**Background**

A specialist maker of motion parts sells through dealers to builders of small robots, rotary stages and scanning platforms. These customers need a hollow-shaft robot joint motor with its drive and absolute encoder built in, so that their own cables can run through the middle. Dealers repair returned units at a bench.

**Goals**

- Give 4 N m continuously and 15 N m for 2 s, and reach 750 rpm at rated torque, from 48 V and at most 384 W continuous.
- Hold a 4 kg payload on a level arm of 100 mm.
- Turn endlessly around a cable bundle of 45 mm.
- Know its angle within the turn at power-up, without homing.
- Turn by hand when unpowered. Hosts support their own loads then.
- Pass power and CAN on to the next joint.
- Let a dealer change the electronics without unsoldering.

**Constraints**

- At most 120 mm in diameter, 55 mm long and 1.4 kg.
- Fixed face: six M6 screws on a 90 mm circle. Output face: six M4 screws on a 64 mm circle, and a 56 mm spigot under 3 mm high.
- Customers' cables end in XT30 power plugs and 1.25 mm pitch signal plugs for two CAN ports, RS485, a second encoder and PWM. No port may stand outside the round outline.
- Air from 0 to 50 °C. The host offers an aluminium plate of at least 200 x 200 x 6 mm. Protection to IP54 is wanted.
- 500 units a year. This is an upper-middle product: performance comes before cost, but waste is not forgiven.
- The maker is a small precision machining and motor-winding shop. Hard tooling pays only for a part needed more than 10,000 times a year, and assembly is by hand.

**Design reasoning**

## What the torque and the hole ask for

The payload needs 4 kg x 9.81 x 0.1 m = 3.9 N m, so rated torque just holds it. At 750 rpm (78.5 rad/s), 4 N m is 314 W of output. The 384 W limit leaves 70 W for all losses.

The 45 mm bundle takes the centre. Motor, bearings and electronics must be rings around it, within 55 mm of length.

## Torque without a gear

| Choice | Option | Result at the brief's limits |
|---|---|---|
| Reduction | Strain-wave gear, 50:1 | The motor would run at 37,500 rpm. Rejected |
| | Planetary gear | A Ø50 sun round the bundle and a Ø110 ring give 1 + 110/50 = 3.2:1 at best. The gear uses up the core length it saves and adds backlash. Rejected |
| | Direct drive | No backlash, turns by hand. **Chosen** |
| Rotor | Inside the stator | In Ø120, a 2 mm housing and a 12.4 mm deep core leave a Ø91 gap, against Ø112 for an outer rotor. Torque follows diameter squared, so a third is lost. Rejected |
| | Outside the stator | **Chosen** |
| Second bearing | Beyond the core | The joint grows to about 61 mm. Rejected |
| | Inside the core | 49 mm long. **Chosen** |

## A Ø101 air gap

The core is Ø100.8 and 20.15 mm long. The magnets' inner diameter is 101.6, which leaves a gap of 0.4. Rated torque asks 4 / (2π x 0.0506² x 0.02015) = 12 kPa of shear at the gap, and peak asks 46 kPa.

There are 36 teeth and 42 poles, so cogging repeats 252 times a turn in small steps. Each tooth carries twelve turns of 1.0 mm wire, and a phase is one uncut wire over twelve teeth. I estimate 4 N m at 6.3 A rms and 15 N m at 25 A rms.

- Heat: 3 x 6.3² x 0.18 Ω = 21 W cold, about 28 W warm.
- Voltage: 314 W / (3 x 6.3 A) = 16.6 V rms a phase, or 23.5 V crest. Resistance adds 2 V. The drive can give 48/√3 = 27.7 V, so the margin for inductance is small.
- Input: 314 + 28 + about 10 W in the core = 352 W, before the drive's losses.
- Peak: about 440 W warms 174 g of copper by less than 7 K a second.

## Two bearings on a tube that warms

Two 55 x 72 x 9 bearings stand 17 mm apart, centre to centre. With the axis upright, the payload tips them with 3.9 N m / 0.017 m = 230 N each. Their static rating is about 8 kN.

The upper outer ring locates the rotor and so sets the encoder's gap. It is pressed into 71.96, but aluminium outgrows steel there by 0.0008 mm/K and an average fit's grip is gone at about 55 °C. A screwed retainer therefore clamps it. The lower ring slides, and a wave spring preloads it with about 170 N.

A lock ring clamps the inner rings with 2.3 kN. The aluminium hub outgrows the 21 mm of steel in that clamp by 0.011 mm in 45 K. A plain spacer would lose the whole clamp. Gaps milled alternately in the spacer's two faces make it a spring of about 100 kN/mm, so it loses about 1.1 kN and half remains.

## From magnets to load

The steel drum closes the magnets' flux and is pressed on the hub by 0.08. That gives 155 MPa of hoop stress, 3.8 MPa of pressure and about 33 N m of friction at 0.12. The loosest fit at 0 °C gives only about 11 N m, so retaining compound and the hub's fingers between the magnets back it up. Six M4 screws then carry 78 N each at peak.

The M4 threads are blind. Their drill stops 0.9 mm short of the pad's inner face, so no screw reaches the bearing.

## One board, ports inside the outline

A ring board, Ø98 x 1.6, carries the drive, the controller, all ports and, underneath, the encoder sensor. The sensor reads a magnetic ring on the lock ring across 0.4 mm. A shim of 0.2 to 0.8 sets that gap.

Power mouths lie at radius 47.7 and signal mouths at 50.7, inside the case's 54.5. Under the cover's 6.3 mm depth, the power plugs leave a 0.8 mm wall.

Soft pads lead the transistors' heat into lands in the cover. Winding heat goes through the core and base to the host.

The phase wires rise into three 2 mm bullet plugs, held in insulating bushes. The board pushes onto them. Three thermistors share one keyed plug, whose five ways match no port. No wire crosses the moving joint.

## What each piece is made of

| Piece | Count | Material | Process, and what it asks |
|---|---|---|---|
| Base, cover, hub | 1 each | aluminium 6061-T6 | Turned, then milled, anodised. Running seats are cut in one chucking |
| Drum | 1 | steel S355 | Turned from tube, black coat |
| Lock ring | 1 | mild steel S235 | Turned, slotted, tapped |
| Spacer | 1 | aluminium 6061-T6 | Turned, faces milled |
| Retainer, shim | 1 each | stainless 304 | Laser cut, so flat |
| Lamination | 56 | electrical steel M270-35A | Stamped: 28,000 a year pays for a die |
| Lead bush | 3 | PTFE | Turned from rod |
| Drive board | 1 | FR4 | Etched, placed, reflowed |
| Thermal pad | 3 | filled silicone | Die cut |

Bearings, magnets, wave spring, encoder ring, wire, insulating resin, connectors, electronic parts, warning labels and screws are bought.

## Getting magnets over a core by hand

1. Press the upper bearing into the warmed base and fit the retainer.
2. Bond the wound core on the sleeve, then fit bushes and phase plugs.
3. Build hub, lower bearing, drum and magnets as one rotor.
4. Put in spacer and wave spring, then press the rotor home. The magnets reach the core 8 mm before the lower bearing finds its seat, so a pilot in the cable bore must guide it.
5. Fit shim, lock ring and set screws, then board, thermistor plug, cover and warning labels.

For service, the six cover screws, four board screws and the thermistor plug free the board.

## Check against the brief

The model does not yet have the boots, sealed cover and rubbing seals named below.

- **4 and 15 N m:** to be tested. The currents are estimates.
- **750 rpm within 384 W:** to be tested. About 360 W is expected. The winding's inductance must be worked out first; too much calls for fewer turns.
- **4 kg at 100 mm:** needs 3.9 of 4 N m, which leaves almost nothing for the arm's own weight: 0.08 N m, or a uniform arm of 150 g. Question to the buyer: how heavy is the arm? More needs a longer core. To be tested with the torque.
- **Cable bundle, endless turning:** met, with a Ø50 bore for the 45 mm bundle.
- **Angle at power-up:** met by the absolute encoder. Accuracy needs calibration of each unit.
- **Turns by hand:** met. With no brake, an unsupported load drops when power goes.
- **Power and CAN passed on:** met, with two ports of each. The first plug carries 15 A for the whole chain, so two joints at their full 8 A are already too many. The manual therefore requires a slow 15 A fuse in the host's feed to protect that plug, and a chain that draws more needs a second feed. Two joints at their 20 A peak also pass the plug's 30 A, so the host must stagger peaks.
- **Board change without unsoldering:** to be tested. Every lead to the board unplugs, but mainly friction holds the phase plugs in their bushes as the board comes off. If they lift with it, the bushes need a catch. The encoder's sensor comes with the board, so its gap and angle must be set again.
- **Size:** met, Ø109 x 49 against 120 x 55.
- **Mass:** met. It is specified at 1.13 kg, and the pieces add up to about 1.2 kg, under the 1.4 kg allowed. The specified figure must be raised.
- **Mounting faces, connectors, outline:** met, with six M6 on 90 mm, six M4 on 64 mm, a Ø56 x 3 recess, and XT30 and 1.25 mm pitch ports inside Ø109. The recess still needs a tolerance to suit the spigot.
- **0 to 50 °C:** to be tested. Plate and case together shed heat at about 1 K/W, so 38 W brings the base to about 90 °C before the drive's losses. The bulk capacitors are rated for 105 °C. If the hub gets as hot as the base, the lock ring keeps only about a quarter of its clamp, and the tightest drum fit, 0.11 plus 0.085 from heat, reaches about 375 MPa on a rigid hub, past S355's yield of 355. Unless the hub's temperature, once worked out, clears both, the drum needs a stronger steel and the spacer a softer spring. A case that hot burns a hand, so the base's rim carries two hot-surface warning labels on opposite sides, and the manual requires the host to fit a guard that lets air past. The labels lie on flats milled 0.4 deep, inside the round outline.
- **IP54:** missed. A 0.5 mm labyrinth and shielded bearings slow dust, but the ports are open and the cover has no gasket. Question to the buyer: can the host's housing give IP54, or should the joint get boots on its ports, a sealed cover and rubbing seals at its running gaps, whose drag costs torque? If the joint must give it, the seals' drag and the boots' room round the plugs have to be worked out first.
- **500 a year, tooling:** met. Only the lamination needs a hard die, at 28,000 a year against the 10,000 asked.
- **Cost:** not costed.

design.py (build123d, millimetres) builds the pieces and their assembly, and ends with product, the parts list, where each made piece names the folder of its shop programs. Its other words: bodies: what moves as one, the first standing still; joins: how the copies of a body hold; joints: a tree, each at 0 in the pose drawn; flexible: thin and springy; cables: drawn only; order: each copy with the way it comes from, and how far; show: about six seconds of the product at work; stands: false if it is held, hung or bolted down; mounted: what a wall, door or bench holds; part_of: the larger machine; in_place: wound, tied or threaded where it sits; yearly: how many are made in a year; spec: the ratings, loads, sizes and flows of such a product; drives: what moves each axis; tools: tool points with their payload; tolerances: datums, sizes and fits that matter, by piece. Part 1 of 2:

FILE: design.py
"""Hollow-shaft direct-drive robot joint: outer-rotor torque motor with its drive and absolute encoder, 48 V, 4 N m."""
from math import atan2, cos, degrees, hypot, radians, sin, sqrt, tan

from build123d import *


# Levels (_Z) run along the axis from the seam of cover and base, toward the cover.
# Angles run anticlockwise on the cover, from the boss between the power ports.
OUTER_D, LENGTH, BORE_D = 109, 49, 50
COVER_T, FLANGE_T, RUNNING_GAP = 6.3, 8.2, 0.5  # the seam lies deep enough to leave a wall of 0.8 over the power plugs
OUTPUT_Z = COVER_T - LENGTH
EDGE, LEAD_IN, SEAM_EDGE = 0.5, 0.3, 0.15
CLOCKING = 15

# Mounting face
BOSSES, BOSS_PCD = 6, 90
BOSS_W, BOSS_L, BOSS_R, WINDOW_PLAY = 8, 10, 2, 0.1
MOUNT_THREAD, MOUNT_DRILL, MOUNT_SINK = 6, 5, 6.5
MOUNT_DEPTH, MOUNT_DRILL_DEPTH = 10, 12
COVER_SCREW_PCD, RECESS_W, RECESS_DEPTH = 102.5, 4.2, 2.1
M2, M2_DRILL, M2_CLEAR, M2_HEAD_D, M2_HEAD_H, M2_KEY = 2, 1.6, 2.2, 3.8, 2, 1.5  # ISO 4762
COVER_SCREW_L, SHORT_SCREW_L, SET_SCREW_L = 8, 5, 2
M2_DEPTH, M2_DRILL_DEPTH = 5, 6

# Cover
COVER_WALL, COVER_EDGE, OPENING_D, NOTCH_R = 1.8, 0.4, 50.4, 0.8
ROOM_D = 98.6
POWER_ANGLES, POWER_FROM, POWER_TO, POWER_FLOOR, SIGNAL_FLOOR = (17, -17), 10.5, 23.8, 47.5, 49
NOTCHES = [  # from, to, radius of the floor
    (POWER_FROM, POWER_TO, POWER_FLOOR), (-POWER_TO, -POWER_FROM, POWER_FLOOR), (27, 43.5, SIGNAL_FLOOR), (77, 113, SIGNAL_FLOOR)]
GROOVE_W, GROOVE_DEPTH, GROOVE_PITCH = 1, 1, 2
GROOVE_FIELDS = [  # slant, distance of the first groove from the axis, and each groove's two ends along the slant
    (-45, 32, [(-7.4, 5.2), (-14.4, 5.2), (-17, 5.2), (-17, 5.2), (-17, 5.2), (-17, 2.6), (-17, -4.3)]),
    (20, 29, [(-25.1, -11.2), (-25.8, -5.6), (-26.6, -3.5), (-27.3, -4.2), (-28, -4.9), (-25.7, -5.7), (-20, -6.4)]),
    (30, 30.5, [(-4.5, 17.3), (-4.5, 19.3), (-4.5, 21.2), (-4.5, 22.8), (-4.5, 21.2), (7, 19.1), (13.4, 17.1)]),
]
RELIEF_AT, RELIEF_L, RELIEF_W, RELIEF_R, RELIEF_Z = 43.2, 11.6, 10.8, 1.6, 5.5  # room over the power plugs
HEAT_LAND_W, HEAT_LAND_L, HEAT_LAND_R = 7, 12.5, 1.5

# Bearings 6811-ZZ and what locates them
BEARING_D, BEARING_OD, BEARING_W = 55, 72, 9
INNER_RING_OD, OUTER_RING_ID, SHIELD_SUNK = 59.6, 67.6, 0.4
FLOOR_Z, WEB_T = -8, 2
NIP = 0.25  # the locating ring stands proud of the floor, so the retainer clamps the narrowest one too (9 - 0.15)
RETAINER_Z = FLOOR_Z + NIP
SPACER_L, SPACER_ID, ABUTMENT_D = 8, 55.1, 58
SPACER_PADS, SPACER_GAP_W, SPACER_GAP_DEPTH = 6, 24, 0.5  # staggered pads make it a spring of about 100 kN/mm
LOCATING_Z = RETAINER_Z - BEARING_W
FLOATING_Z = LOCATING_Z - SPACER_L - BEARING_W
# The locating seat (72 P6) is tight up to about 55 C. The steel core hoops the floating seat (72 G6), which opens only 0.01 in 50 K. Journal 55 k6.
SHOULDER_D, LOCATING_SEAT_D, FLOATING_SEAT_D, JOURNAL_D = 69, 71.96, 72.01, 55.01
SPRING_ID, SPRING_OD, SPRING_T, SPRING_WAVES, SPRING_ROOM, SPRING_SQUEEZE = 63, 71.5, 0.7, 4, 2.7, 0.4
SPRING_Z = FLOATING_Z + BEARING_W
RETAINER_ID, RETAINER_OD, RETAINER_T, RETAINER_PCD, RETAINER_HOLE = 69, 80.6, 1, 76, 2.4
RETAINER_SCREWS, RETAINER_ANGLE = 6, 30

# Stator: each phase is one wire over 12 teeth, 0.18 ohm, in star; slots 47 % full; 4 N m at 6.3 A rms, 15 N m at 25 A rms
TEETH, FIRST_TOOTH, PHASE_TEETH, PAIR_STEP = 36, 227, (0, 4, 8), 6
TOOTH_ANGLE = 360 / TEETH
CORE_ID, YOKE_D, CORE_OD = 76, 80, 100.8
TOOTH_W, SHOE_W, SHOE_AT, SLOT_R = 3.4, 6, 49.2, 0.4  # the coated slot's mouth is 2.3 wide, for a needle of 2
SHEET_T, SHEET_COAT_T, SHEETS, COAT_T = 0.35, 0.005, 56, 0.15
SHEET_PITCH = SHEET_T + 2 * SHEET_COAT_T
STACK_L, STACK_TOP_Z = SHEET_PITCH * (SHEETS - 1) + SHEET_T, -16.7
STACK_Z = STACK_TOP_Z - STACK_L
KEY_D, KEY_H, KEYWAY_D, KEYWAY_DEPTH = 9.8, 0.6, 10, 0.7
WIRE_D, TURN_PITCH, WIRE_BEND_R = 1, 1.07, 1  # the pitch leaves room for the enamel
INNER_TURNS, OUTER_TURNS, FIRST_TURN_AT, CROSSOVER_STEPS = 8, 4, 40.8, 12
COIL_W, END_TURN = TOOTH_W + 2 * COAT_T + WIRE_D, COAT_T + WIRE_BEND_R
LINK_H, CROSSOVER_H = (STACK_L + END_TURN + layer * TURN_PITCH for layer in (2, 3))  # from the stack's far end
START_AT, STAR_AT = 46.5, 48.5
NTC_ANGLES = [FIRST_TOOTH + (tooth + 0.5) * TOOTH_ANGLE - 120 for tooth in PHASE_TEETH]  # one between two coils of each phase
NTC_D, NTC_L = 1.4, 4
NTC_AT = YOKE_D / 2 + COAT_T + NTC_D / 2
PHASE_LEAD_D, NTC_LEAD_D = 1.4, 0.4

# Base behind its flange
LABYRINTH_D, COLLAR_D, SLEEVE_D, SLEEVE_END_Z = 105.8, 79.4, 75.9, -37.2
LEDGE_D, POCKET_R, LAND_D, LEAD_HOLE_D = 95.6, 2.6, 6, 4
BUSH_D, BUSH_BORE, BUSH_RIM_D, BUSH_RIM_T, BUSH_SEAT_D, BUSH_SEAT_L = 4.1, 2, 4.8, 1.5, 2.5, 2  # a press-fit feed-through
BUSH_GRIP, BUSH_TIP_D, BUSH_TIP_L = 2.15, 3.6, 1
WINDOW_AT, WINDOW_W, WINDOW_L = 44.2, 5.2, 9.2  # the thermistors' plug passes through it
LABEL_ANGLES, LABEL_SEAT_D, LABEL_R, LABEL_T = (150, 330), 108.2, 4.8, 0.2  # hot-surface signs, on flats inside the round outline
LABEL_Z = -FLANGE_T / 2 - LABEL_R / 4

# Rotor: 42 poles over an air gap of 0.4; heights (_H) from the output face
DRUM_L = LENGTH - COVER_T - FLANGE_T - RUNNING_GAP
DRUM_ID, SKIRT_ID, SKIRT_H = 105.6, 106.8, 27
SEAT_D, SEAT_H, SEAT_PRESS = 106.4, 4.5, 0.08  # still 0.03 tight at -20 C
MAGNETS, MAGNET_ID, MAGNET_W, MAGNET_L, BOND = 42, 101.6, 6.4, 21, 0.03
PLATE_T, RIM_ID, RIM_OD, RIM_H, FINGER_H, FINGER_GAP = 2, 102.4, 105.4, 5.5, 7, 6.5
PAD_D, PAD_H, SCALLOP_AT, SCALLOP_W, SCALLOP_ARC, SCALLOP_H = 70.6, 8.5, 36.6, 14.2, 26, 4.5
PILOT_D, PILOT_H = 56, 3
OUTPUT_HOLES, OUTPUT_PCD, OUTPUT_THREAD, OUTPUT_DRILL, OUTPUT_SINK = 6, 64, 4, 3.3, 4.5
OUTPUT_DEPTH, OUTPUT_DRILL_DEPTH = 6.5, 7.6  # blind, so no screw reaches the bearing
LOCK_THREAD, LOCK_PITCH, NOSE_D = 54, 0.75, 53
JOURNAL_END_Z, THREAD_END_Z, NOSE_Z, TUBE_END_Z = -5.6, -4, -0.2, 4.1

# Encoder and drive board
BOARD_ID, BOARD_T, BOARD_PLAY = 58, 1.6, 0.3
BOARD_Z = 0.3  # its top stands above the base's rim, so that a cable's XT30, 5.2 thick, passes over the rim
LEDGE_Z = BOARD_Z - BOARD_T
BOARD_SCREW_AT, BOARD_SCREW_ANGLES = 45, (49, 131, 229, 289)
SENSOR_AT, SENSOR_ANGLE, SENSOR_W, SENSOR_T, READ_GAP = 32.4, 120, 5, 0.9, 0.4
CODE_ID, CODE_OD, CODE_T = 57, 71, 1
CODE_Z = LEDGE_Z - SENSOR_T - READ_GAP - CODE_T
SHIM_ID, SHIM_OD, SHIM_T = 55.3, 59.4, 0.5  # chosen from 0.2 to 0.8 to set the reading gap
LOCK_Z, LOCK_THREAD_Z, LOCK_TOP_Z = RETAINER_Z + SHIM_T, 0.4, 3.6
CARRIER_T, CARRIER_PILOT_D, LOCK_PILOT_D, LOCK_PILOT_L = 1.2, 56.94, 55.06, 2.5
LOCK_CORE_D = LOCK_THREAD - LOCK_PITCH
SPANNER_SLOTS, SPANNER_W, SPANNER_DEPTH = 4, 5, 1.5
SET_SCREW_Z, SET_SCREW_ANGLES = 1.8, (135, 315)
BRIDGE_ANGLES, FET_AT, FET_APART, LEAD_AT = (215, 267, 319), 39, 6, 45.3
FET_L, FET_W, FET_T = 6, 5, 1
HEAT_PAD_W, HEAT_PAD_L, HEAT_PAD_T, HEAT_PAD_R, HEAT_PAD_SQUEEZE = 6.5, 12, 2, 1.2, 0.45
HEAT_LAND_Z = BOARD_Z + FET_T + HEAT_PAD_T - HEAT_PAD_SQUEEZE

# Bulk capacitors, lying under the board
CAN_D, CAN_L, CAN_SETBACK, CAN_PITCH, CAN_LEAD_D, CAN_HOLE = 6.3, 11, 2, 2.5, 0.5, 0.8
CAN_AT, CAN_SLANT = 43.5, 10
CANS = ((28, -1), (88.2, -1), (91.8, 1), (189.6, 1), (331.3, 1))  # angle of the leads, and which way round the can lies from them

# Plugs to the stator: 2 mm bullets, and a PicoBlade 51021 for the thermistors
BULLET_D, BULLET_L, CUP_D, CUP_L, CUP_BORE, CUP_DEPTH = 2, 6.5, 2.58, 4, 1.6, 3.2
CUP_Z = FLOOR_Z + BUSH_RIM_T - BUSH_SEAT_L
JACK_D, JACK_L, JACK_HOLE, JACK_Z = 2.9, 6, 3, -3.8
NTC_SOCKET_AT, NTC_SOCKET_ANGLE, NTC_PINS, NTC_NOTCH_AT, NTC_NOTCH_W = 42, 166, 5, 45, 6  # one way stays empty: no port has five, so no lead can be swapped

# Ports: AMASS XT30PW-M and Molex PicoBlade 53048
PLUG_AT, PLUG_L, PLUG_W, PLUG_H = 47.7, 9, 10, 5
PLUG_PITCH, PLUG_PIN_D, PLUG_LEG_BACK, PLUG_LEG_HOLE = 5, 1.8, 13.1, 1.9
PLUG_PEG_BACK, PLUG_PEG_APART, PLUG_PEG_HOLE, LEG_LENGTH = 3.1, 11, 1, 1.9
PLUG_NOTCH_W = 12.4  # the board is cut back to each mouth for the cable's XT30U-F, 10.2 x 5.2
SOCKET_AT, SOCKET_L, SOCKET_H, SOCKET_PITCH, SOCKET_LEG_BACK, SOCKET_HOLE = 50.7, 5.5, 3.5, 1.25, 4.45, 0.5
SOCKET_WALL, SOCKET_DEPTH, SOCKET_PIN = 0.5, 3.6, 0.32
SOCKETS = {"CAN 2": (31.6, 3), "CAN 1": (38.9, 3), "RS485": (81.5, 3), "Encoder": (91.2, 6), "PWM": (104, 4)}  # angle, pins

ON_FLOOR = (Align.CENTER, Align.CENTER, Align.MIN)


def polar(radius, angle):
    return radius * cos(radians(angle)), radius * sin(radians(angle))


def station(radius, angle, z=0):
    """A place on a circle about the axis, with its x pointing outward."""
    return Location((*polar(radius, angle), z), (0, 0, angle))


def around(count, first=0):
    return [first + 360 * k / count for k in range(count)]


def half_section(corners):
    """The section of a turned piece from its corners: (diameter, z) or (diameter, z, chamfer)."""
    with BuildSketch(Plane.XZ) as section:
        with BuildLine():
            Polyline([(d / 2, z) for d, z, *_ in corners], close=True)
        make_face()
        for d, z, size in (c for c in corners if len(c) == 3):
            chamfer(section.vertices().sort_by_distance((d / 2, z, 0))[0], size)
    return section.sketch


def annulus(inner_d, outer_d):
    with BuildSketch() as ring:
        Circle(outer_d / 2)
        Circle(inner_d / 2, mode=Mode.SUBTRACT)
    return ring.sketch


def cover_outline():
    with BuildSketch() as outline:
        with Locations(Rot(0, 0, 180)):
            Circle(OUTER_D / 2)
        for start, end, floor in NOTCHES:
            with BuildLine():
                CenterArc((0, 0), floor, start, end - start)
                Polyline(polar(floor, end), polar(OUTER_D, end), polar(OUTER_D, start), polar(floor, start))
            make_face(mode=Mode.SUBTRACT)
        fillet(outline.edges().filter_by(GeomType.LINE).vertices(), NOTCH_R)
    return outline.sketch


def heat_lands():
    with BuildSketch() as lands:
        with Locations([station(FET_AT, a) for a in BRIDGE_ANGLES]):
            RectangleRounded(HEAT_LAND_W, HEAT_LAND_L, HEAT_LAND_R)
    return lands.sketch


def groove_lines():
    """Both ends of each cooling groove."""
    return [[Vector(end, -first - k * GROOVE_PITCH).rotate(Axis.Z, slant) for end in ends]
            for slant, first, grooves in GROOVE_FIELDS for k, ends in enumerate(grooves)]


def make_cover():
    outline, lands = cover_outline(), heat_lands()
    with BuildPart() as cover:
        extrude(outline, COVER_T)
        chamfer(cover.edges().group_by(Axis.Z)[-1], COVER_EDGE)
        Cylinder(OPENING_D / 2, COVER_T, align=ON_FLOOR, mode=Mode.SUBTRACT)
        chamfer(cover.edges(Select.LAST).group_by(Axis.Z)[-1], SEAM_EDGE)
        with BuildSketch():  # room for the board's parts
            Circle(ROOM_D / 2)
            add(lands, mode=Mode.SUBTRACT)
        extrude(amount=COVER_T - COVER_WALL, mode=Mode.SUBTRACT)
        extrude(lands, HEAT_LAND_Z, mode=Mode.SUBTRACT)
        with BuildSketch(), Locations([station(RELIEF_AT, a) for a in POWER_ANGLES]):
            RectangleRounded(RELIEF_L, RELIEF_W, RELIEF_R)
        extrude(amount=RELIEF_Z, mode=Mode.SUBTRACT)
        with BuildSketch():  # windows and screw holes
            with PolarLocations(BOSS_PCD / 2, BOSSES):
                RectangleRounded(BOSS_W + 2 * WINDOW_PLAY, BOSS_L + 2 * WINDOW_PLAY, BOSS_R + WINDOW_PLAY)
            with PolarLocations(COVER_SCREW_PCD / 2, BOSSES):
                Circle(M2_CLEAR / 2)
        extrude(amount=COVER_T, mode=Mode.SUBTRACT)
        with BuildSketch(Plane.XY.offset(COVER_T)), PolarLocations((BOSS_PCD + COVER_SCREW_PCD) / 4, BOSSES):
            SlotCenterToCenter((COVER_SCREW_PCD - BOSS_PCD) / 2, RECESS_W)
        extrude(amount=-RECESS_DEPTH, mode=Mode.SUBTRACT)
        with BuildSketch(Plane.XY.offset(COVER_T)):  # cooling grooves over the three half bridges
            for start, end in groove_lines():
                SlotCenterPoint((start + end) / 2, end, GROOVE_W)
        extrude(amount=-GROOVE_DEPTH, mode=Mode.SUBTRACT)
    return cover.part


def board_room(play=0):
    """The round room in the base between its bosses; with play, the board's outline."""
    with BuildSketch() as room:
        Circle(ROOM_D / 2 - play)
        with PolarLocations((BOSS_PCD + BOSS_W) / 2, BOSSES):
            RectangleRounded(2 * BOSS_W + 2 * play, BOSS_L + 2 * play, BOSS_R + play, mode=Mode.SUBTRACT)
        fillet([v for v in room.vertices() if hypot(v.X, v.Y) > LEDGE_D / 2], POCKET_R - play)
    return room.sketch


def deep_room():
    """The room under the board, inside its ledge and the lands for its screws."""
    with BuildSketch() as room:
        Circle(LEDGE_D / 2)
        with PolarLocations((BOSS_PCD + BOSS_W) / 2, BOSSES):
            RectangleRounded(2 * BOSS_W, BOSS_L, BOSS_R, mode=Mode.SUBTRACT)
        for angle in BOARD_SCREW_ANGLES:  # each land runs on to the boss beside it
            boss = round(angle * BOSSES / 360) * 360 / BOSSES
            with Locations(station(BOARD_SCREW_AT + LAND_D / 2, angle) * Pos(0, LAND_D / 2 * (1 if boss > angle else -1))):
                RectangleRounded(2 * LAND_D, 2 * LAND_D, BOSS_R, mode=Mode.SUBTRACT)
        offset(amount=-POCKET_R)
        offset(amount=POCKET_R)
    return room.sketch


def board_outline():
    """The board's rim, notched before the power plugs and for the thermistors' wires."""
    room = board_room(BOARD_PLAY)
    with BuildSketch() as outline:
        add(room)
        for start, angle, width in (*((PLUG_AT, a, PLUG_NOTCH_W) for a in POWER_ANGLES), (NTC_NOTCH_AT, NTC_SOCKET_ANGLE, NTC_NOTCH_W)):
            with Locations(station(start + width / 2, angle)):
                RectangleRounded(width, width, NOTCH_R, mode=Mode.SUBTRACT)
    return outline.sketch


def web_window():
    with BuildSketch() as window, Locations(station(WINDOW_AT, NTC_SOCKET_ANGLE)):
        SlotOverall(WINDOW_L, WINDOW_W, rotation=90)
    return window.sketch


def tapped_hole(thread, drill, depth, drill_depth):
    """A blind thread, downward from z = 0."""
    with BuildPart() as hole:
        with BuildSketch():
            Circle(thread / 2)
        extrude(amount=-depth)
        with BuildSketch():
            Circle(drill / 2)
        extrude(amount=-drill_depth)
    return hole.part


def make_base():
    web_z, spring_seat_z = FLOOR_Z - WEB_T, SPRING_Z + SPRING_ROOM
    section = half_section([
        (LOCATING_SEAT_D + 2 * LEAD_IN, 0), (OUTER_D, 0, SEAM_EDGE), (OUTER_D, -FLANGE_T, SEAM_EDGE), (LABYRINTH_D, -FLANGE_T),
        (LABYRINTH_D, web_z, LEAD_IN), (COLLAR_D, web_z), (COLLAR_D, STACK_TOP_Z), (SLEEVE_D, STACK_TOP_Z),
        (SLEEVE_D, SLEEVE_END_Z, EDGE), (FLOATING_SEAT_D, SLEEVE_END_Z, EDGE), (FLOATING_SEAT_D, spring_seat_z),
        (SHOULDER_D, spring_seat_z), (SHOULDER_D, LOCATING_Z), (LOCATING_SEAT_D, LOCATING_Z), (LOCATING_SEAT_D, FLOOR_Z - LEAD_IN),
        (LOCATING_SEAT_D + 2 * LEAD_IN, FLOOR_Z)])
    upper, lower, window = board_room(), deep_room(), web_window()
    m6 = tapped_hole(MOUNT_THREAD, MOUNT_DRILL, MOUNT_DEPTH, MOUNT_DRILL_DEPTH)
    m2 = tapped_hole(M2, M2_DRILL, M2_DEPTH, M2_DRILL_DEPTH)
    with BuildPart() as base:
        revolve(section, Axis.Z)
        extrude(lower, FLOOR_Z, dir=(0, 0, 1), mode=Mode.SUBTRACT)
        extrude(upper, LEDGE_Z, mode=Mode.SUBTRACT)
        extrude(window, web_z, dir=(0, 0, 1), mode=Mode.SUBTRACT)
        chamfer(base.edges(Select.LAST).filter_by(Plane.XY), LEAD_IN)
        with BuildSketch(), PolarLocations(BOSS_PCD / 2, BOSSES):
            RectangleRounded(BOSS_W, BOSS_L, BOSS_R)
        extrude(amount=COVER_T)
        chamfer(base.edges().group_by(Axis.Z)[-1], SEAM_EDGE)
        with Locations((0, 0, COVER_T)), PolarLocations(BOSS_PCD / 2, BOSSES):
            add(m6, mode=Mode.SUBTRACT)
            CounterSinkHole(MOUNT_THREAD / 2, MOUNT_SINK / 2, MOUNT_DEPTH, 90)
        with PolarLocations(COVER_SCREW_PCD / 2, BOSSES):
            add(m2, mode=Mode.SUBTRACT)
        with Locations([station(BOARD_SCREW_AT, a, LEDGE_Z) for a in BOARD_SCREW_ANGLES]):
            add(m2, mode=Mode.SUBTRACT)
        with Locations((0, 0, FLOOR_Z)), PolarLocations(RETAINER_PCD / 2, RETAINER_SCREWS, RETAINER_ANGLE):
            add(m2, mode=Mode.SUBTRACT)
        with Locations([station(LEAD_AT, a, FLOOR_Z) for a in BRIDGE_ANGLES]):  # seats of the lead bushes
            Hole(LEAD_HOLE_D / 2, WEB_T)
        with BuildSketch(Plane.XY.offset(STACK_TOP_Z)), Locations(polar((CORE_ID + KEYWAY_D) / 2 - KEYWAY_DEPTH, FIRST_TOOTH)):
            Circle(KEYWAY_D / 2)
        extrude(amount=SLEEVE_END_Z - STACK_TOP_Z, mode=Mode.SUBTRACT)
        with Locations([radial_place(LABEL_SEAT_D, a, -FLANGE_T / 2) for a in LABEL_ANGLES]):  # flats for the warning labels
            Box(2 * FLANGE_T, 2 * FLANGE_T, FLANGE_T, align=ON_FLOOR, mode=Mode.SUBTRACT)
    return base.part


def make_warning_label():
    """A triangle whose tip points toward the cover once it lies on the rim."""
    with BuildPart() as label:
        with BuildSketch() as sign:
            with BuildLine():
                Polyline([polar(LABEL_R, a) for a in around(3, 180)], close=True)
            make_face()
            fillet(sign.vertices(), EDGE)
        extrude(amount=LABEL_T)
    return label.part


def scallop():
    """One of the pockets that lighten the hub's pad between the output threads."""
    arc = CenterArc((0, 0), SCALLOP_AT, (360 / OUTPUT_HOLES - SCALLOP_ARC) / 2, SCALLOP_ARC)
    with BuildSketch() as pocket:
        SlotArc(arc, SCALLOP_W)
    return pocket.sketch


def make_hub():
    seat, journal, thread, nose, end = (z - OUTPUT_Z for z in (FLOATING_Z, JOURNAL_END_Z, THREAD_END_Z, NOSE_Z, TUBE_END_Z))
    section = half_section([
        (PILOT_D, 0, EDGE), (SEAT_D + SEAT_PRESS, 0, LEAD_IN), (SEAT_D + SEAT_PRESS, SEAT_H, SEAM_EDGE), (RIM_OD, SEAT_H),
        (RIM_OD, FINGER_H, LEAD_IN), (RIM_ID, FINGER_H), (RIM_ID, PLATE_T), (PAD_D, PLATE_T), (PAD_D, PAD_H), (ABUTMENT_D, PAD_H),
        (ABUTMENT_D, seat), (JOURNAL_D, seat), (JOURNAL_D, journal, EDGE), (NOSE_D, journal), (NOSE_D, thread),
        (LOCK_THREAD, thread), (LOCK_THREAD, nose - EDGE), (NOSE_D, nose), (NOSE_D, end, LEAD_IN), (BORE_D, end, LEAD_IN),
        (BORE_D, PILOT_H, EDGE), (PILOT_D, PILOT_H)])
    pocket, m4 = scallop(), tapped_hole(OUTPUT_THREAD, OUTPUT_DRILL, OUTPUT_DEPTH, OUTPUT_DRILL_DEPTH)
    with BuildPart() as hub:
        revolve(section, Axis.Z)
        with BuildSketch(Plane.XY.offset(RIM_H)), PolarLocations(RIM_ID / 2, MAGNETS):  # fingers space the magnets and key them to the hub
            Rectangle(FINGER_GAP, FINGER_GAP)
        extrude(amount=FINGER_H, mode=Mode.SUBTRACT)
        with BuildSketch(Plane.XY.offset(SCALLOP_H)), PolarLocations(0, OUTPUT_HOLES):
            add(pocket)
        extrude(amount=PAD_H - SCALLOP_H, mode=Mode.SUBTRACT)
        with Locations(Rot(180, 0, 0)), PolarLocations(OUTPUT_PCD / 2, OUTPUT_HOLES):
            add(m4, mode=Mode.SUBTRACT)
            CounterSinkHole(OUTPUT_THREAD / 2, OUTPUT_SINK / 2, OUTPUT_DEPTH, 90)
    return hub.part


def make_drum():
    section = half_section([
        (SEAT_D, 0, LEAD_IN), (OUTER_D, 0, EDGE), (OUTER_D, DRUM_L, SEAM_EDGE), (SKIRT_ID, DRUM_L, LEAD_IN), (SKIRT_ID, SKIRT_H),
        (DRUM_ID, SKIRT_H, LEAD_IN), (DRUM_ID, SEAT_H), (SEAT_D, SEAT_H)])
    with BuildPart() as drum:
        revolve(section, Axis.Z)
    return drum.part


def radial_place(diameter, angle, z):
    """A place on a diameter, with its z pointing outward."""
    return station(diameter / 2, angle, z) * Rot(0, 90, 0)


def make_lock_ring():
    top, thread, shelf = (z - LOCK_Z for z in (LOCK_TOP_Z, LOCK_THREAD_Z, CODE_Z))
    section = half_section([
        (LOCK_PILOT_D, 0, LEAD_IN), (ABUTMENT_D, 0), (ABUTMENT_D, shelf - CARRIER_T), (CODE_OD, shelf - CARRIER_T),
        (CODE_OD, shelf, SEAM_EDGE), (CARRIER_PILOT_D, shelf), (CARRIER_PILOT_D, top, LEAD_IN), (LOCK_CORE_D, top),
        (LOCK_CORE_D, thread), (LOCK_THREAD, thread), (LOCK_THREAD, LOCK_PILOT_L), (LOCK_PILOT_D, LOCK_PILOT_L)])
    with BuildPart() as ring:
        revolve(section, Axis.Z)
        with BuildSketch(Plane.XY.offset(top)), PolarLocations(LOCK_PILOT_D / 2, SPANNER_SLOTS):  # for a socket spanner
            Rectangle(SPANNER_W, SPANNER_W)
        extrude(amount=-SPANNER_DEPTH, mode=Mode.SUBTRACT)
        with Locations([radial_place(CARRIER_PILOT_D, a, SET_SCREW_Z - LOCK_Z) for a in SET_SCREW_ANGLES]):
            Hole(M2 / 2, SET_SCREW_L)
    return ring.part


def make_shim():
    ring = annulus(SHIM_ID, SHIM_OD)
    with BuildPart() as shim:
        extrude(ring, SHIM_T)
    return shim.part


def make_spacer():
    section = half_section([(SPACER_ID, 0, LEAD_IN), (ABUTMENT_D, 0), (ABUTMENT_D, SPACER_L), (SPACER_ID, SPACER_L, LEAD_IN)])
    with BuildPart() as spacer:
        revolve(section, Axis.Z)
        for z, first in ((0, 0), (SPACER_L, 180 / SPACER_PADS)):  # each face's pads stand over the other's gaps
            with Locations([station(SPACER_ID / 2, a, z) for a in around(SPACER_PADS, first)]):
                Box(SPACER_GAP_W / 2, SPACER_GAP_W, 2 * SPACER_GAP_DEPTH, mode=Mode.SUBTRACT)
    return spacer.part


def make_lead_bush():
    tip, seat = -BUSH_GRIP - BUSH_TIP_L, BUSH_RIM_T - BUSH_SEAT_L
    section = half_section([
        (BUSH_BORE, tip), (BUSH_TIP_D, tip), (BUSH_D, -BUSH_GRIP), (BUSH_D, 0),
        (BUSH_RIM_D, 0), (BUSH_RIM_D, BUSH_RIM_T), (BUSH_SEAT_D, BUSH_RIM_T), (BUSH_SEAT_D, seat), (BUSH_BORE, seat)])
    with BuildPart() as bush:
        revolve(section, Axis.Z)
    return bush.part


def make_retainer():
    ring = annulus(RETAINER_ID, RETAINER_OD)
    with BuildPart() as retainer:
        extrude(ring, RETAINER_T)
        with PolarLocations(RETAINER_PCD / 2, RETAINER_SCREWS, RETAINER_ANGLE):
            Hole(RETAINER_HOLE / 2)
    return retainer.part


def winding_slot(coat=0):
    """The slot between the tooth on x and the next one, narrowed by a coat."""
    floor, flank, shoe, lip = YOKE_D / 2 + coat, TOOTH_W / 2 + coat, SHOE_AT - coat, SHOE_W / 2 + coat
    side = [Vector(sqrt(floor ** 2 - flank ** 2), flank), Vector(shoe, flank), Vector(shoe, lip), Vector(CORE_OD / 2 + 1, lip)]
    other = [Vector(p.X, -p.Y).rotate(Axis.Z, TOOTH_ANGLE) for p in reversed(side)]
    with BuildSketch() as slot:
        with BuildLine():
            Polyline(*side, *other)
            RadiusArc(other[-1], side[0], floor)
        make_face()
        fillet([slot.vertices().sort_by_distance(p)[0] for p in side[:2] + other[2:]], SLOT_R - coat)
        fillet([slot.vertices().sort_by_distance(p)[0] for p in side[2:] + other[:2]], SLOT_R / 2 + coat)
    return slot.sketch


def core_bore():
    """The stack's bore with its key."""
    with BuildSketch() as bore:
        Circle(CORE_ID / 2)
        with Locations(((CORE_ID + KEY_D) / 2 - KEY_H, 0)):
            Circle(KEY_D / 2, mode=Mode.SUBTRACT)
    return bore.sketch


def make_lamination():
    slot, bore = winding_slot(), core_bore()
    with BuildPart() as lamination:
        with BuildSketch():
            Circle(CORE_OD / 2)
            add(bore, mode=Mode.SUBTRACT)
            with PolarLocations(0, TEETH):
                add(slot, mode=Mode.SUBTRACT)
        extrude(amount=SHEET_T)
    return lamination.part


def make_slot_insulation():
    ring, bare, coated = annulus(COLLAR_D + 2 * COAT_T, CORE_OD - 4 * COAT_T), winding_slot(), winding_slot(COAT_T)
    with BuildPart() as coat:
        with BuildSketch(Plane.XY.offset(-COAT_T)):
            add(ring)
            with PolarLocations(0, TEETH):
                add(coated, mode=Mode.SUBTRACT)
        extrude(amount=STACK_L + 2 * COAT_T)
        with BuildSketch():  # the stack inside it
            Circle(CORE_OD / 2)
            with PolarLocations(0, TEETH):
                add(bare, mode=Mode.SUBTRACT)
        extrude(amount=STACK_L, mode=Mode.SUBTRACT)
    return coat.part


def coil_corners(tooth, sense):
    """The wire's corners round one tooth: a layer from the root to the shoe, and half a layer back in its grooves."""
    turns = [(k, 0) for k in range(INNER_TURNS)] + [(INNER_TURNS - 1.5 - k, 1) for k in range(OUTER_TURNS)]
    corners = []
    for k, (step, layer) in enumerate(turns, 1):
        x, y = FIRST_TURN_AT + step * TURN_PITCH, sense * (COIL_W / 2 + layer * TURN_PITCH * sin(radians(60)))
        end = END_TURN + layer * TURN_PITCH
        corners += [(x, -y, -end), (x, y, -end)]
        if k == INNER_TURNS:  # it climbs onto the second layer over the shoe
            corners += [(x, y, STACK_L + COAT_T), (x + TURN_PITCH / 2, y, STACK_L + end + TURN_PITCH)]
        else:
            corners += [(x, y, STACK_L + end)]
        if k < len(turns):
            step, layer = turns[k]
            corners += [(FIRST_TURN_AT + step * TURN_PITCH, -sense * (COIL_W / 2 + layer * TURN_PITCH * sin(radians(60))), corners[-1][2])]
    return [Vector(c).rotate(Axis.Z, tooth * TOOTH_ANGLE) for c in corners[:-1]]


def over(point, height, radius=None):
    """The place over a point, at another radius if one is given."""
    stretch = radius / hypot(point.X, point.Y) if radius else 1
    return Vector(point.X * stretch, point.Y * stretch, height)


def crossover(start, end):
    """A flat spiral over the end turns, so that the three phases pass each other."""
    start, end = over(start, 0), over(end, 0)
    shares = [k / CROSSOVER_STEPS for k in range(CROSSOVER_STEPS + 1)]
    return [over(start.rotate(Axis.Z, t * start.get_angle(end)), CROSSOVER_H, start.length + t * (end.length - start.length)) for t in shares]


def winding_corners():
    """One phase from its lead to the star point. With the other two, the order round the stator is A a b B C c a A B b c C."""
    corners = []
    for k, tooth in enumerate(range(0, TEETH, PAIR_STEP)):
        first, second = coil_corners(tooth, (-1) ** k), coil_corners(tooth + 1, -(-1) ** k)
        corners += crossover(corners[-1], first[0]) if corners else [over(first[0], LINK_H, START_AT), over(first[0], LINK_H)]
        beside, level_with = (second[0], first[-1]) if k % 2 else (first[-1], second[0])  # the link dog-legs round the pair's other ends
        corners += [*first, over(first[-1], LINK_H), over(beside, LINK_H, over(level_with, 0).length), over(second[0], LINK_H), *second]
    return [*corners, over(corners[-1], CROSSOVER_H), over(corners[-1], CROSSOVER_H, STAR_AT)]


def wire_bends(corners):
    """For each corner of a wire: where its bend begins and ends, and the wire's heading before and after."""
    bends = []
    for before, corner, after in zip(corners, corners[1:], corners[2:]):
        come, go = (corner - before).normalized(), (after - corner).normalized()
        reach = WIRE_BEND_R * tan(radians(come.get_angle(go)) / 2)
        bends.append((corner - come * reach, corner + go * reach, come, go))
    return bends


def make_winding():
    corners = winding_corners()
    path, reached = [], corners[0]
    for start, end, come, _ in wire_bends(corners):
        path += [Edge.make_line(reached, start), Edge.make_tangent_arc(start, come, end)]
        reached = end
    with BuildPart() as winding:
        with BuildSketch(Plane(corners[0], z_dir=corners[1] - corners[0])):
            Circle(WIRE_D / 2)
        sweep(path=Wire([*path, Edge.make_line(reached, corners[-1])]), clean=False)
    return winding.part


def make_thermistor():
    with BuildPart() as bead:
        Cylinder(NTC_D / 2, NTC_L, align=ON_FLOOR)
    return bead.part


def make_magnet():
    ring = annulus(MAGNET_ID, DRUM_ID - 2 * BOND)
    with BuildPart() as magnet:
        with BuildSketch():
            with Locations((-MAGNET_ID / 2, 0)):
                add(ring)
            Rectangle(MAGNET_W, MAGNET_W, mode=Mode.INTERSECT)
        extrude(amount=MAGNET_L)
    return magnet.part


def make_bearing_inner_ring():
    section = half_section([(BEARING_D, 0, LEAD_IN), (INNER_RING_OD, 0), (INNER_RING_OD, BEARING_W), (BEARING_D, BEARING_W, LEAD_IN)])
    with BuildPart() as ring:
        revolve(section, Axis.Z)
    return ring.part


def make_bearing_outer_ring():
    """With its two shields."""
    lip, shield = INNER_RING_OD + 0.1, BEARING_W - SHIELD_SUNK
    section = half_section([
        (lip, SHIELD_SUNK), (OUTER_RING_ID, SHIELD_SUNK), (OUTER_RING_ID, 0), (BEARING_OD, 0, LEAD_IN),
        (BEARING_OD, BEARING_W, LEAD_IN), (OUTER_RING_ID, BEARING_W), (OUTER_RING_ID, shield), (lip, shield)])
    with BuildPart() as ring:
        revolve(section, Axis.Z)
    return ring.part


def make_wave_spring():
    rise = SPRING_ROOM + SPRING_SQUEEZE - SPRING_T
    with BuildLine():
        rims = [Spline([(*polar(d / 2, a), rise * sin(radians(a * SPRING_WAVES / 2)) ** 2) for a in range(0, 360, 6)], periodic=True)
                for d in (SPRING_ID, SPRING_OD)]
    with BuildPart() as spring:
        add(Solid.extrude(Face.make_surface_from_curves(*(rim.edge() for rim in rims)), (0, 0, SPRING_T)))
    return spring.part


def make_encoder_ring():
    ring = annulus(CODE_ID, CODE_OD)
    with BuildPart() as code:
        extrude(ring, CODE_T)
    return code.part


def can_place(angle, way, z=0):
    """The place between a bulk capacitor's leads, with its x toward the can."""
    return station(CAN_AT, angle, z) * Rot(0, 0, way * (90 + CAN_SLANT))


def make_drive_board():
    outline = board_outline()
    sockets = [(SOCKET_AT, *socket) for socket in SOCKETS.values()] + [(NTC_SOCKET_AT, NTC_SOCKET_ANGLE, NTC_PINS)]
    with BuildPart() as board:
        extrude(outline, BOARD_T)
        Hole(BOARD_ID / 2)
        with Locations([station(BOARD_SCREW_AT, a) for a in BOARD_SCREW_ANGLES]):
            Hole(M2_CLEAR / 2)
        for back, apart, hole in ((PLUG_LEG_BACK, PLUG_PITCH, PLUG_LEG_HOLE), (PLUG_PEG_BACK, PLUG_PEG_APART, PLUG_PEG_HOLE)):
            with Locations([station(PLUG_AT - back, a) for a in POWER_ANGLES]), GridLocations(0, apart, 1, 2):
                Hole(hole / 2)
        for mouth, angle, pins in sockets:
            with Locations(station(mouth - SOCKET_LEG_BACK, angle)), GridLocations(0, SOCKET_PITCH, 1, pins):
                Hole(SOCKET_HOLE / 2)
        with Locations([station(LEAD_AT, a) for a in BRIDGE_ANGLES]):
            Hole(JACK_HOLE / 2)
        with Locations([can_place(*can) for can in CANS]), GridLocations(0, CAN_PITCH, 1, 2):
            Hole(CAN_HOLE / 2)
    return board.part


def make_bulk_capacitor():
    """Lying under z = 0, its leads bent up through the board."""
    axis = -CAN_D / 2
    with BuildPart() as can:
        with BuildSketch(Plane.YZ.offset(CAN_SETBACK)), Locations((0, axis)):
            Circle(CAN_D / 2)
        extrude(amount=CAN_L)
        fillet(can.edges().filter_by(GeomType.CIRCLE), EDGE)
        for y in (CAN_PITCH / 2, -CAN_PITCH / 2):
            with BuildLine() as lead:
                FilletPolyline((0, y, BOARD_T + EDGE), (0, y, axis), (CAN_SETBACK, y, axis), radius=2 * CAN_LEAD_D)
            with BuildSketch(Plane((0, y, BOARD_T + EDGE))):
                Circle(CAN_LEAD_D / 2)
            sweep(path=lead.wire())
    return can.part


def make_phase_plug():
    """Bullet plug on its solder cup, which is soldered through the hole in its side."""
    tip = CUP_L + BULLET_L
    section = half_section([
        (CUP_BORE, 0), (CUP_D, 0, SEAM_EDGE), (CUP_D, CUP_L), (BULLET_D, CUP_L), (BULLET_D, tip, EDGE), (0, tip), (0, CUP_DEPTH), (CUP_BORE, CUP_DEPTH)])
    with BuildPart() as plug:
        revolve(section, Axis.Z)
        with Locations(radial_place(0, 0, (BUSH_SEAT_L + CUP_DEPTH) / 2)):
            Hole(WIRE_D / 2, CUP_D)
    return plug.part


def make_phase_socket():
    section = half_section([(BULLET_D, 0, LEAD_IN), (JACK_D, 0), (JACK_D, JACK_L), (BULLET_D, JACK_L)])
    with BuildPart() as socket:
        revolve(section, Axis.Z)
    return socket.part


def make_thermal_pad():
    with BuildPart() as pad:
        with BuildSketch():
            RectangleRounded(HEAT_PAD_W, HEAT_PAD_L, HEAT_PAD_R)
        extrude(amount=HEAT_PAD_T)
    return pad.part


def make_chip(length, width, height):
    with BuildPart() as chip:
        Box(length, width, height, align=ON_FLOOR)
    return chip.part


def make_power_plug():
    """XT30PW-M housing, its mouth at x = 0."""
    wall, depth, corner, ear = 0.55, 6.5, 1.4, 2.4
    mouth = Plane((0, 0, PLUG_H / 2), (0, 1, 0), (1, 0, 0))
    with BuildPart() as plug:
        with BuildSketch(mouth) as shell:
            Rectangle(PLUG_W, PLUG_H)
            fillet(shell.vertices().group_by(Axis.Y)[-1], corner)
        extrude(amount=-PLUG_L)
        with Locations((-PLUG_PEG_BACK, 0)), GridLocations(0, PLUG_PEG_APART, 1, 2):
            Box(ear, ear, ear / 2, align=ON_FLOOR)
            Cylinder(PLUG_PEG_HOLE / 2 - 0.1, LEG_LENGTH, align=(Align.CENTER, Align.CENTER, Align.MAX))
        with BuildSketch(mouth):
            RectangleRounded(PLUG_W - 2 * wall, PLUG_H - 2 * wall, corner)
        extrude(amount=-depth, mode=Mode.SUBTRACT)
        with BuildSketch(mouth), GridLocations(PLUG_PITCH, 0, 2, 1):
            Circle(PLUG_PIN_D / 2)
        extrude(amount=-PLUG_L, mode=Mode.SUBTRACT)
    return plug.part


def make_power_pin():
    tip = (-0.4, 0, PLUG_H / 2)
    with BuildPart() as pin:
        with BuildLine() as path:
            FilletPolyline(tip, (-PLUG_LEG_BACK, 0, PLUG_H / 2), (-PLUG_LEG_BACK, 0, -LEG_LENGTH), radius=PLUG_PIN_D)
        with BuildSketch(Plane(tip, (0, 1, 0), (1, 0, 0))):
            Circle(PLUG_PIN_D / 2)
        sweep(path=path.wire())
        fillet(pin.edges().group_by(Axis.X)[-1], PLUG_PIN_D / 3)
    return pin.part


def make_socket(pins):
    """PicoBlade 53048 header, its mouth at x = 0."""
    width, wall, depth, pin = (pins - 1) * SOCKET_PITCH + 3, SOCKET_WALL, SOCKET_DEPTH, SOCKET_PIN
    mouth = Plane((0, 0, SOCKET_H / 2), (0, 1, 0), (1, 0, 0))
    with BuildPart() as socket:
        with BuildSketch(mouth):
            Rectangle(width, SOCKET_H)
        extrude(amount=-SOCKET_L)
        chamfer(socket.edges().group_by(Axis.X)[-1].sort_by(Axis.Z)[-1], 2 * wall)
        with BuildSketch(mouth):
            Rectangle(width - 2 * wall, SOCKET_H - 2 * wall)
            Rectangle(width - 4 * wall, SOCKET_H, align=(Align.CENTER, Align.MIN))
        extrude(amount=-depth, mode=Mode.SUBTRACT)
        with Locations((-depth / 2, 0)):  # latch window
            Box(2 * wall, width - 8 * wall, wall, align=ON_FLOOR, mode=Mode.SUBTRACT)
        with BuildSketch(mouth.offset(-depth)), GridLocations(SOCKET_PITCH, 0, pins, 1):
            Rectangle(pin, 2 * pin)
        extrude(amount=depth - 2 * wall)
        with BuildSketch(), Locations((-SOCKET_LEG_BACK, 0)), GridLocations(0, SOCKET_PITCH, 1, pins):
            Rectangle(pin, pin)
        extrude(amount=-LEG_LENGTH)
    return socket.part


def make_thermistor_plug():
    """PicoBlade 51021 housing with its contacts, as it sits in a header whose mouth is at x = 0."""
    width, height, grip = (NTC_PINS - 1) * SOCKET_PITCH + 2, SOCKET_H - 2 * SOCKET_WALL, 0.6
    nose = Plane((-SOCKET_DEPTH, 0, SOCKET_H / 2), (0, 1, 0), (1, 0, 0))
    with BuildPart() as plug:
        with BuildSketch(nose):
            Rectangle(width, height)
            Rectangle(width - 2 * SOCKET_WALL, SOCKET_H / 2, align=(Align.CENTER, Align.MIN))  # its key
            with GridLocations(SOCKET_PITCH, 0, NTC_PINS, 1):
                Rectangle(SOCKET_PIN, 2 * SOCKET_PIN, mode=Mode.SUBTRACT)
        extrude(amount=SOCKET_DEPTH + grip)
        with Locations((-SOCKET_DEPTH / 2, 0, SOCKET_WALL)):  # friction latch
            Box(2 * SOCKET_WALL, width / 4, LEAD_IN, align=(Align.CENTER, Align.CENTER, Align.MAX))
    return plug.part


def make_set_screw():
    with BuildPart() as screw:
        Cylinder(M2 / 2, SET_SCREW_L, align=(Align.CENTER, Align.CENTER, Align.MAX))
        chamfer(screw.edges().group_by(Axis.Z)[0], 0.24)
        with BuildSketch():
            RegularPolygon(0.45, 6, major_radius=False)
        extrude(amount=-0.8, mode=Mode.SUBTRACT)
    return screw.part


def make_screw(length):
    with BuildPart() as screw:
        Cylinder(M2_HEAD_D / 2, M2_HEAD_H, align=ON_FLOOR)
        Cylinder(M2 / 2, length, align=(Align.CENTER, Align.CENTER, Align.MAX))
        chamfer(screw.edges().group_by(Axis.Z)[0] + screw.edges().group_by(Axis.Z)[-1], 0.2)
        with BuildSketch(Plane.XY.offset(M2_HEAD_H)):
            RegularPolygon(M2_KEY / 2, 6, major_radius=False)
        extrude(amount=-1.1, mode=Mode.SUBTRACT)
    return screw.part


POSE = Pos(0, COVER_T, OUTER_D / 2) * Rot(90, 0, 0) * Rot(0, 0, CLOCKING)
COVER_SIDE, OUTPUT_SIDE = [0, -1, 0], [0, 1, 0]


def at(z=0, radius=0, angle=0):
    return POSE * station(radius, angle, z)

if __name__ == "__main__":
    lamination, winding, thermistor, magnet, bush = make_lamination(), make_winding(), make_thermistor(), make_magnet(), make_lead_bush()
    inner_ring, outer_ring = make_bearing_inner_ring(), make_bearing_outer_ring()
    mosfet, thermal_pad, capacitor = make_chip(FET_L, FET_W, FET_T), make_thermal_pad(), make_bulk_capacitor()
    plug, pin, bus_socket = make_power_plug(), make_power_pin(), make_socket(3)
    phase_plug, phase_socket = make_phase_plug(), make_phase_socket()
    cover_screw, short_screw, set_screw = make_screw(COVER_SCREW_L), make_screw(SHORT_SCREW_L), make_set_screw()
    warning_label = make_warning_label()
    assembly = Compound(children=[
        at() * make_base(),  # Base-1
        at() * make_cover(),  # Cover-1
        *[at(COVER_T - RECESS_DEPTH, COVER_SCREW_PCD / 2, a) * cover_screw for a in around(BOSSES)],  # Cover screw
        *[POSE * radial_place(LABEL_SEAT_D, a, LABEL_Z) * warning_label for a in LABEL_ANGLES],  # Warning label
        *[at(STACK_Z + k * SHEET_PITCH, 0, FIRST_TOOTH) * lamination for k in range(SHEETS)],  # Lamination
        at(STACK_Z, 0, FIRST_TOOTH) * make_slot_insulation(),  # Slot insulation-1
        *[at(STACK_Z, 0, FIRST_TOOTH + tooth * TOOTH_ANGLE) * winding for tooth in PHASE_TEETH],  # Winding
        *[at(STACK_TOP_Z - NTC_L, NTC_AT, a) * thermistor for a in NTC_ANGLES],  # Thermistor
        *[at(FLOOR_Z, LEAD_AT, a) * bush for a in BRIDGE_ANGLES],  # Lead bush
        *[at(CUP_Z, LEAD_AT, a) * phase_plug for a in BRIDGE_ANGLES],  # Phase plug
        *[at(z) * outer_ring for z in (LOCATING_Z, FLOATING_Z)],  # Bearing outer ring
        *[at(z) * inner_ring for z in (LOCATING_Z, FLOATING_Z)],  # Bearing inner ring
        at(SPRING_Z - SPRING_SQUEEZE / 2) * make_wave_spring(),  # Wave spring-1
        at(SPRING_Z) * make_spacer(),  # Spacer-1
        at(RETAINER_Z) * make_retainer(),  # Retainer-1
        *[at(RETAINER_Z + RETAINER_T, RETAINER_PCD / 2, a) * short_screw for a in around(RETAINER_SCREWS, RETAINER_ANGLE)],  # Retainer screw
        at(OUTPUT_Z) * make_hub(),  # Hub-1
        at(OUTPUT_Z) * make_drum(),  # Drum-1
        *[at(OUTPUT_Z + RIM_H, MAGNET_ID / 2, a) * magnet for a in around(MAGNETS)],  # Magnet
        at(RETAINER_Z) * make_shim(),  # Shim-1
        at(LOCK_Z) * make_lock_ring(),  # Lock ring-1
        *[POSE * radial_place(NOSE_D + 2 * SET_SCREW_L, a, SET_SCREW_Z) * set_screw for a in SET_SCREW_ANGLES],  # Set screw
        at(CODE_Z) * make_encoder_ring(),  # Encoder ring-1
        at(LEDGE_Z) * make_drive_board(),  # Drive board-1
        *[at(BOARD_Z, BOARD_SCREW_AT, a) * short_screw for a in BOARD_SCREW_ANGLES],  # Board screw
        at(LEDGE_Z - SENSOR_T, SENSOR_AT, SENSOR_ANGLE) * make_chip(SENSOR_W, SENSOR_W, SENSOR_T),  # Encoder sensor-1
        *[at(BOARD_Z, FET_AT, a) * Pos(0, side * FET_APART / 2) * mosfet for a in BRIDGE_ANGLES for side in (1, -1)],  # MOSFET
        *[POSE * can_place(*can, LEDGE_Z) * capacitor for can in CANS],  # Bulk capacitor
        *[at(JACK_Z, LEAD_AT, a) * phase_socket for a in BRIDGE_ANGLES],  # Phase socket
        *[at(HEAT_LAND_Z - HEAT_PAD_T, FET_AT, a) * thermal_pad for a in BRIDGE_ANGLES],  # Thermal pad
        *[at(BOARD_Z, PLUG_AT, a) * plug for a in POWER_ANGLES],  # Power plug
        *[at(BOARD_Z, PLUG_AT, a) * Pos(0, side * PLUG_PITCH / 2) * pin for a in POWER_ANGLES for side in (1, -1)],  # Power pin
        *[at(BOARD_Z, SOCKET_AT, a) * bus_socket for a, pins in SOCKETS.values() if pins == 3],  # Bus socket
        at(BOARD_Z, SOCKET_AT, SOCKETS["Encoder"][0]) * make_socket(SOCKETS["Encoder"][1]),  # Encoder socket-1
        at(BOARD_Z, SOCKET_AT, SOCKETS["PWM"][0]) * make_socket(SOCKETS["PWM"][1]),  # PWM socket-1
        at(BOARD_Z, NTC_SOCKET_AT, NTC_SOCKET_ANGLE) * make_socket(NTC_PINS),  # Thermistor socket-1
        at(BOARD_Z, NTC_SOCKET_AT, NTC_SOCKET_ANGLE) * make_thermistor_plug(),  # Thermistor plug-1
    ])


def copies(name, count):
    return [f"{name}-{k + 1}" for k in range(count)]


def wire_point(radius, angle, z, heading):
    """A point of a wire on the fixed link; heading is (outward, anticlockwise, toward the cover)."""
    place = at(z, radius, angle)
    return ["stator", list(place.position), list((place * Pos(heading)).position - place.position)]


def outward(angle):
    return list(at(0, 1, angle).position - at().position)


def winding_end(tooth, corner):
    """Radius, angle and level of a phase's first or last corner."""
    return hypot(corner.X, corner.Y), FIRST_TOOTH + tooth * TOOTH_ANGLE + degrees(atan2(corner.Y, corner.X)), STACK_Z + corner.Z


def run(radius, start, end, z):
    """Points along a circle, strictly between two angles."""
    steps = max(2, round(abs(end - start) / 10))
    return [wire_point(radius, start + (end - start) * k / steps, z, (0, 1 if end > start else -1, 0)) for k in range(1, steps)]


def wire(d, finish, *points):
    return {"d": d, "finish": finish, "through": list(points)}


def phase_wires():
    """The windings' own ends, uncut and sleeved: each start rises into its plug, and the three ends are soldered together."""
    first, *_, last = winding_corners()
    wires, star = [], [winding_end(tooth, last) for tooth in PHASE_TEETH]
    for tooth, plug_angle, colour in zip(PHASE_TEETH, BRIDGE_ANGLES, ("red", "yellow", "blue")):
        radius, angle, z = winding_end(tooth, first)
        wires.append(wire(PHASE_LEAD_D, f"{colour} plastic", wire_point(radius, angle, z, OUT), *run(radius + WIRE_D, angle, plug_angle, z),
                          wire_point(LEAD_AT, plug_angle, FLOOR_Z - BUSH_GRIP - BUSH_TIP_L, UP), wire_point(LEAD_AT, plug_angle, CUP_Z + CUP_DEPTH, UP)))
    for a, b in zip(star, star[1:]):
        wires.append(wire(PHASE_LEAD_D, "black plastic", wire_point(*a, OUT), *run(STAR_AT + PHASE_LEAD_D, a[1], b[1], a[2]), wire_point(*b, IN)))
    return wires


def thermistor_wires():
    """A wire from each bead and one common return: over the crossovers, through the web, in a loop under the board, and round its edge into the plug."""
    def way(bead, pin):
        aside, lane = (pin - (NTC_PINS - 1) / 2) * SOCKET_PITCH, COLLAR_D / 2 + (pin + 2) * NTC_LEAD_D
        angle = lambda radius: NTC_SOCKET_ANGLE + degrees(aside / radius)
        return [wire_point(NTC_AT, bead, STACK_TOP_Z, UP), wire_point(COLLAR_D / 2 + NTC_LEAD_D, bead, STACK_Z + LINK_H, UP),
                *run(lane, bead, angle(WINDOW_AT), lane_z), wire_point(WINDOW_AT, angle(WINDOW_AT), FLOOR_Z - WEB_T / 2, UP),
                wire_point(WINDOW_AT - 2, angle(WINDOW_AT), (FLOOR_Z + LEDGE_Z) / 2, UP), wire_point(LEDGE_D / 2 - 1, angle(LEDGE_D / 2), LEDGE_Z, UP),
                wire_point(NTC_SOCKET_AT, angle(NTC_SOCKET_AT), BOARD_Z + SOCKET_H / 2, IN)]

    lane_z = FLOOR_Z - WEB_T - WIRE_D
    wires = [way(bead, pin) for pin, bead in enumerate([*NTC_ANGLES, NTC_ANGLES[1]])]
    for a, b in zip(NTC_ANGLES, NTC_ANGLES[1:]):
        wires.append([*way(a, 0)[:2], *run(COLLAR_D / 2 + NTC_LEAD_D, a, b, lane_z), wire_point(COLLAR_D / 2 + NTC_LEAD_D, b, STACK_Z + LINK_H, DOWN),
                      wire_point(NTC_AT, b, STACK_TOP_Z, DOWN)])
    return [wire(NTC_LEAD_D, "white plastic", *points) for points in wires]


OUT, IN, UP, DOWN = (1, 0, 0), (-1, 0, 0), (0, 0, 1), (0, 0, -1)
laminations, magnets = copies("Lamination", SHEETS), copies("Magnet", MAGNETS)
windings, thermistors, bushes, phase_plugs, phase_sockets = (
    copies(name, len(PHASE_TEETH)) for name in ("Winding", "Thermistor", "Lead bush", "Phase plug", "Phase socket"))
mosfets, pads = copies("MOSFET", 2 * len(BRIDGE_ANGLES)), copies("Thermal pad", len(BRIDGE_ANGLES))
capacitors = copies("Bulk capacitor", len(CANS))
sockets = [*copies("Bus socket", 3), "Encoder socket-1", "PWM socket-1", "Thermistor socket-1"]
plugs = [*copies("Power plug", 2), *copies("Power pin", 4)]
BLACK, CREAM = "#26272b anodised aluminium", "#d9ceb4 plastic"
BEARING, XT30 = "thin-section ball bearing 6811-ZZ P5 C3, 55 x 72 x 9", "power connector AMASS XT30PW-M, 15 A, 30 A peak"

product = {
    "name": "Hollow-shaft robot joint motor",
    "yearly": 500,
    "pieces": {
        "Base": {"folder": "base", "material": "aluminium 6061-T6", "finish": BLACK},
        "Cover": {"folder": "cover", "material": "aluminium 6061-T6", "finish": BLACK},
        "Hub": {"folder": "hub", "material": "aluminium 6061-T6", "finish": BLACK,
                "threads": [{"male": True, "d": LOCK_THREAD, "pitch": LOCK_PITCH, "from": [0, 0, NOSE_Z - EDGE - OUTPUT_Z], "to": [0, 0, THREAD_END_Z - OUTPUT_Z]}]},
        "Drum": {"folder": "drum", "material": "structural steel S355", "finish": "#26272b paint"},
        "Lock ring": {"folder": "lock_ring", "material": "mild steel S235", "finish": "blackened steel",
                      "threads": [{"male": False, "d": LOCK_THREAD, "pitch": LOCK_PITCH, "from": [0, 0, LOCK_THREAD_Z - LOCK_Z], "to": [0, 0, LOCK_PILOT_L]}]},
        "Spacer": {"folder": "spacer", "material": "aluminium 6061-T6", "finish": "aluminium"},  # grows with the hub as it warms
        "Retainer": {"folder": "retainer", "material": "stainless steel 304", "finish": "stainless steel"},
        "Shim": {"folder": "shim", "material": "stainless steel 304", "finish": "stainless steel"},
        "Lead bush": {"folder": "lead_bush", "material": "PTFE", "finish": "white plastic"},
        "Lamination": {"folder": "lamination", "material": "electrical steel M270-35A", "finish": "steel"},
        "Drive board": {"folder": "drive_board", "material": "FR4", "finish": "#1d5a3c plastic"},
        "Thermal pad": {"folder": "thermal_pad", "material": "silicone", "finish": "#8fb3d1 rubber"},  # soft, ceramic-filled, 3 W/m K
        "Slot insulation": {"bought": "insulating epoxy resin, class H", "material": "epoxy", "finish": "#2f9c7c plastic", "grams": 6},
        # From the spool straight onto the coated teeth, by a needle winder, in one run a phase
        "Winding": {"bought": "enamelled copper wire 1.0, IEC 60317-13 grade 2, 200 C, 8.4 m", "material": "copper", "finish": "copper",
                    "flexible": True, "grams": 58},
        "Magnet": {"bought": "arc magnet NdFeB N48SH 21 x 6.4 x 2", "material": "NdFeB", "finish": "nickel", "grams": 2},
        "Bearing outer ring": {"bought": BEARING, "finish": "steel", "grams": 54},
        "Bearing inner ring": {"bought": BEARING, "finish": "steel", "grams": 26},
        "Wave spring": {"bought": "bearing preload wave spring washer 63 x 71.5 x 0.7, four waves, free height 5, 170 N at 2.7",
                        "material": "spring steel", "finish": "blackened steel", "flexible": True, "grams": 5},
        "Encoder ring": {"bought": "magnetic encoder ring, nonius 64/63, 57 x 71 x 1", "finish": "#4a3a30 plastic", "grams": 5},
        "Encoder sensor": {"bought": "absolute encoder chip iC-MU150 DFN16, 5 V", "finish": "black plastic", "grams": 0.1},
        "Thermistor": {"bought": "NTC thermistor 10k, glass bead, 250 C", "finish": "black plastic", "grams": 0.02},
        "MOSFET": {"bought": "MOSFET BSC040N10NS5 100 V, TDSON-8", "finish": "black plastic", "grams": 0.1},
        "Bulk capacitor": {"bought": "electrolytic capacitor 47 uF 63 V, low ESR, 105 C, 6.3 x 11", "finish": "#1b2a55 plastic", "grams": 0.5},
        "Phase plug": {"bought": "bullet connector 2 mm, plug with solder cup, 15 A, 30 A peak", "material": "brass", "finish": "gold", "grams": 0.25},
        "Phase socket": {"bought": "board socket for 2 mm bullet connectors, 15 A, 30 A peak", "material": "brass", "finish": "gold", "grams": 0.2},
        "Thermistor socket": {"bought": "connector Molex PicoBlade 53048-0510", "finish": CREAM, "grams": 0.18},
        "Thermistor plug": {"bought": "connector plug Molex PicoBlade 51021-0500", "finish": CREAM, "grams": 0.12},
        "Power plug": {"bought": XT30, "finish": "#c97c10 plastic", "grams": 0.4},
        "Power pin": {"bought": XT30, "finish": "gold", "grams": 0.35},
        "Bus socket": {"bought": "connector Molex PicoBlade 53048-0310", "finish": CREAM, "grams": 0.1},
        "Encoder socket": {"bought": "connector Molex PicoBlade 53048-0610", "finish": CREAM, "grams": 0.2},
        "PWM socket": {"bought": "connector Molex PicoBlade 53048-0410", "finish": CREAM, "grams": 0.15},
        "Cover screw": {"bought": f"ISO4762 M2x{COVER_SCREW_L}", "finish": "blackened steel"},
        "Board screw": {"bought": f"ISO4762 M2x{SHORT_SCREW_L}"},
        "Set screw": {"bought": f"ISO4026 M2x{SET_SCREW_L}"},
        "Retainer screw": {"bought": f"ISO4762 M2x{SHORT_SCREW_L}"},
        "Warning label": {"bought": "hot-surface warning label ISO 7010 W017, polyester, self-adhesive, 150 C, 7.6 x 6.7", "finish": "#f2c200 plastic", "grams": 0.01},
    },
    "bodies": {
        "stator": ["Base-1"],
        "rotor": ["Hub-1", "Drum-1", *magnets, *copies("Bearing inner ring", 2), "Spacer-1", "Shim-1", "Lock ring-1", "Encoder ring-1",
                  *copies("Set screw", len(SET_SCREW_ANGLES))],
    },
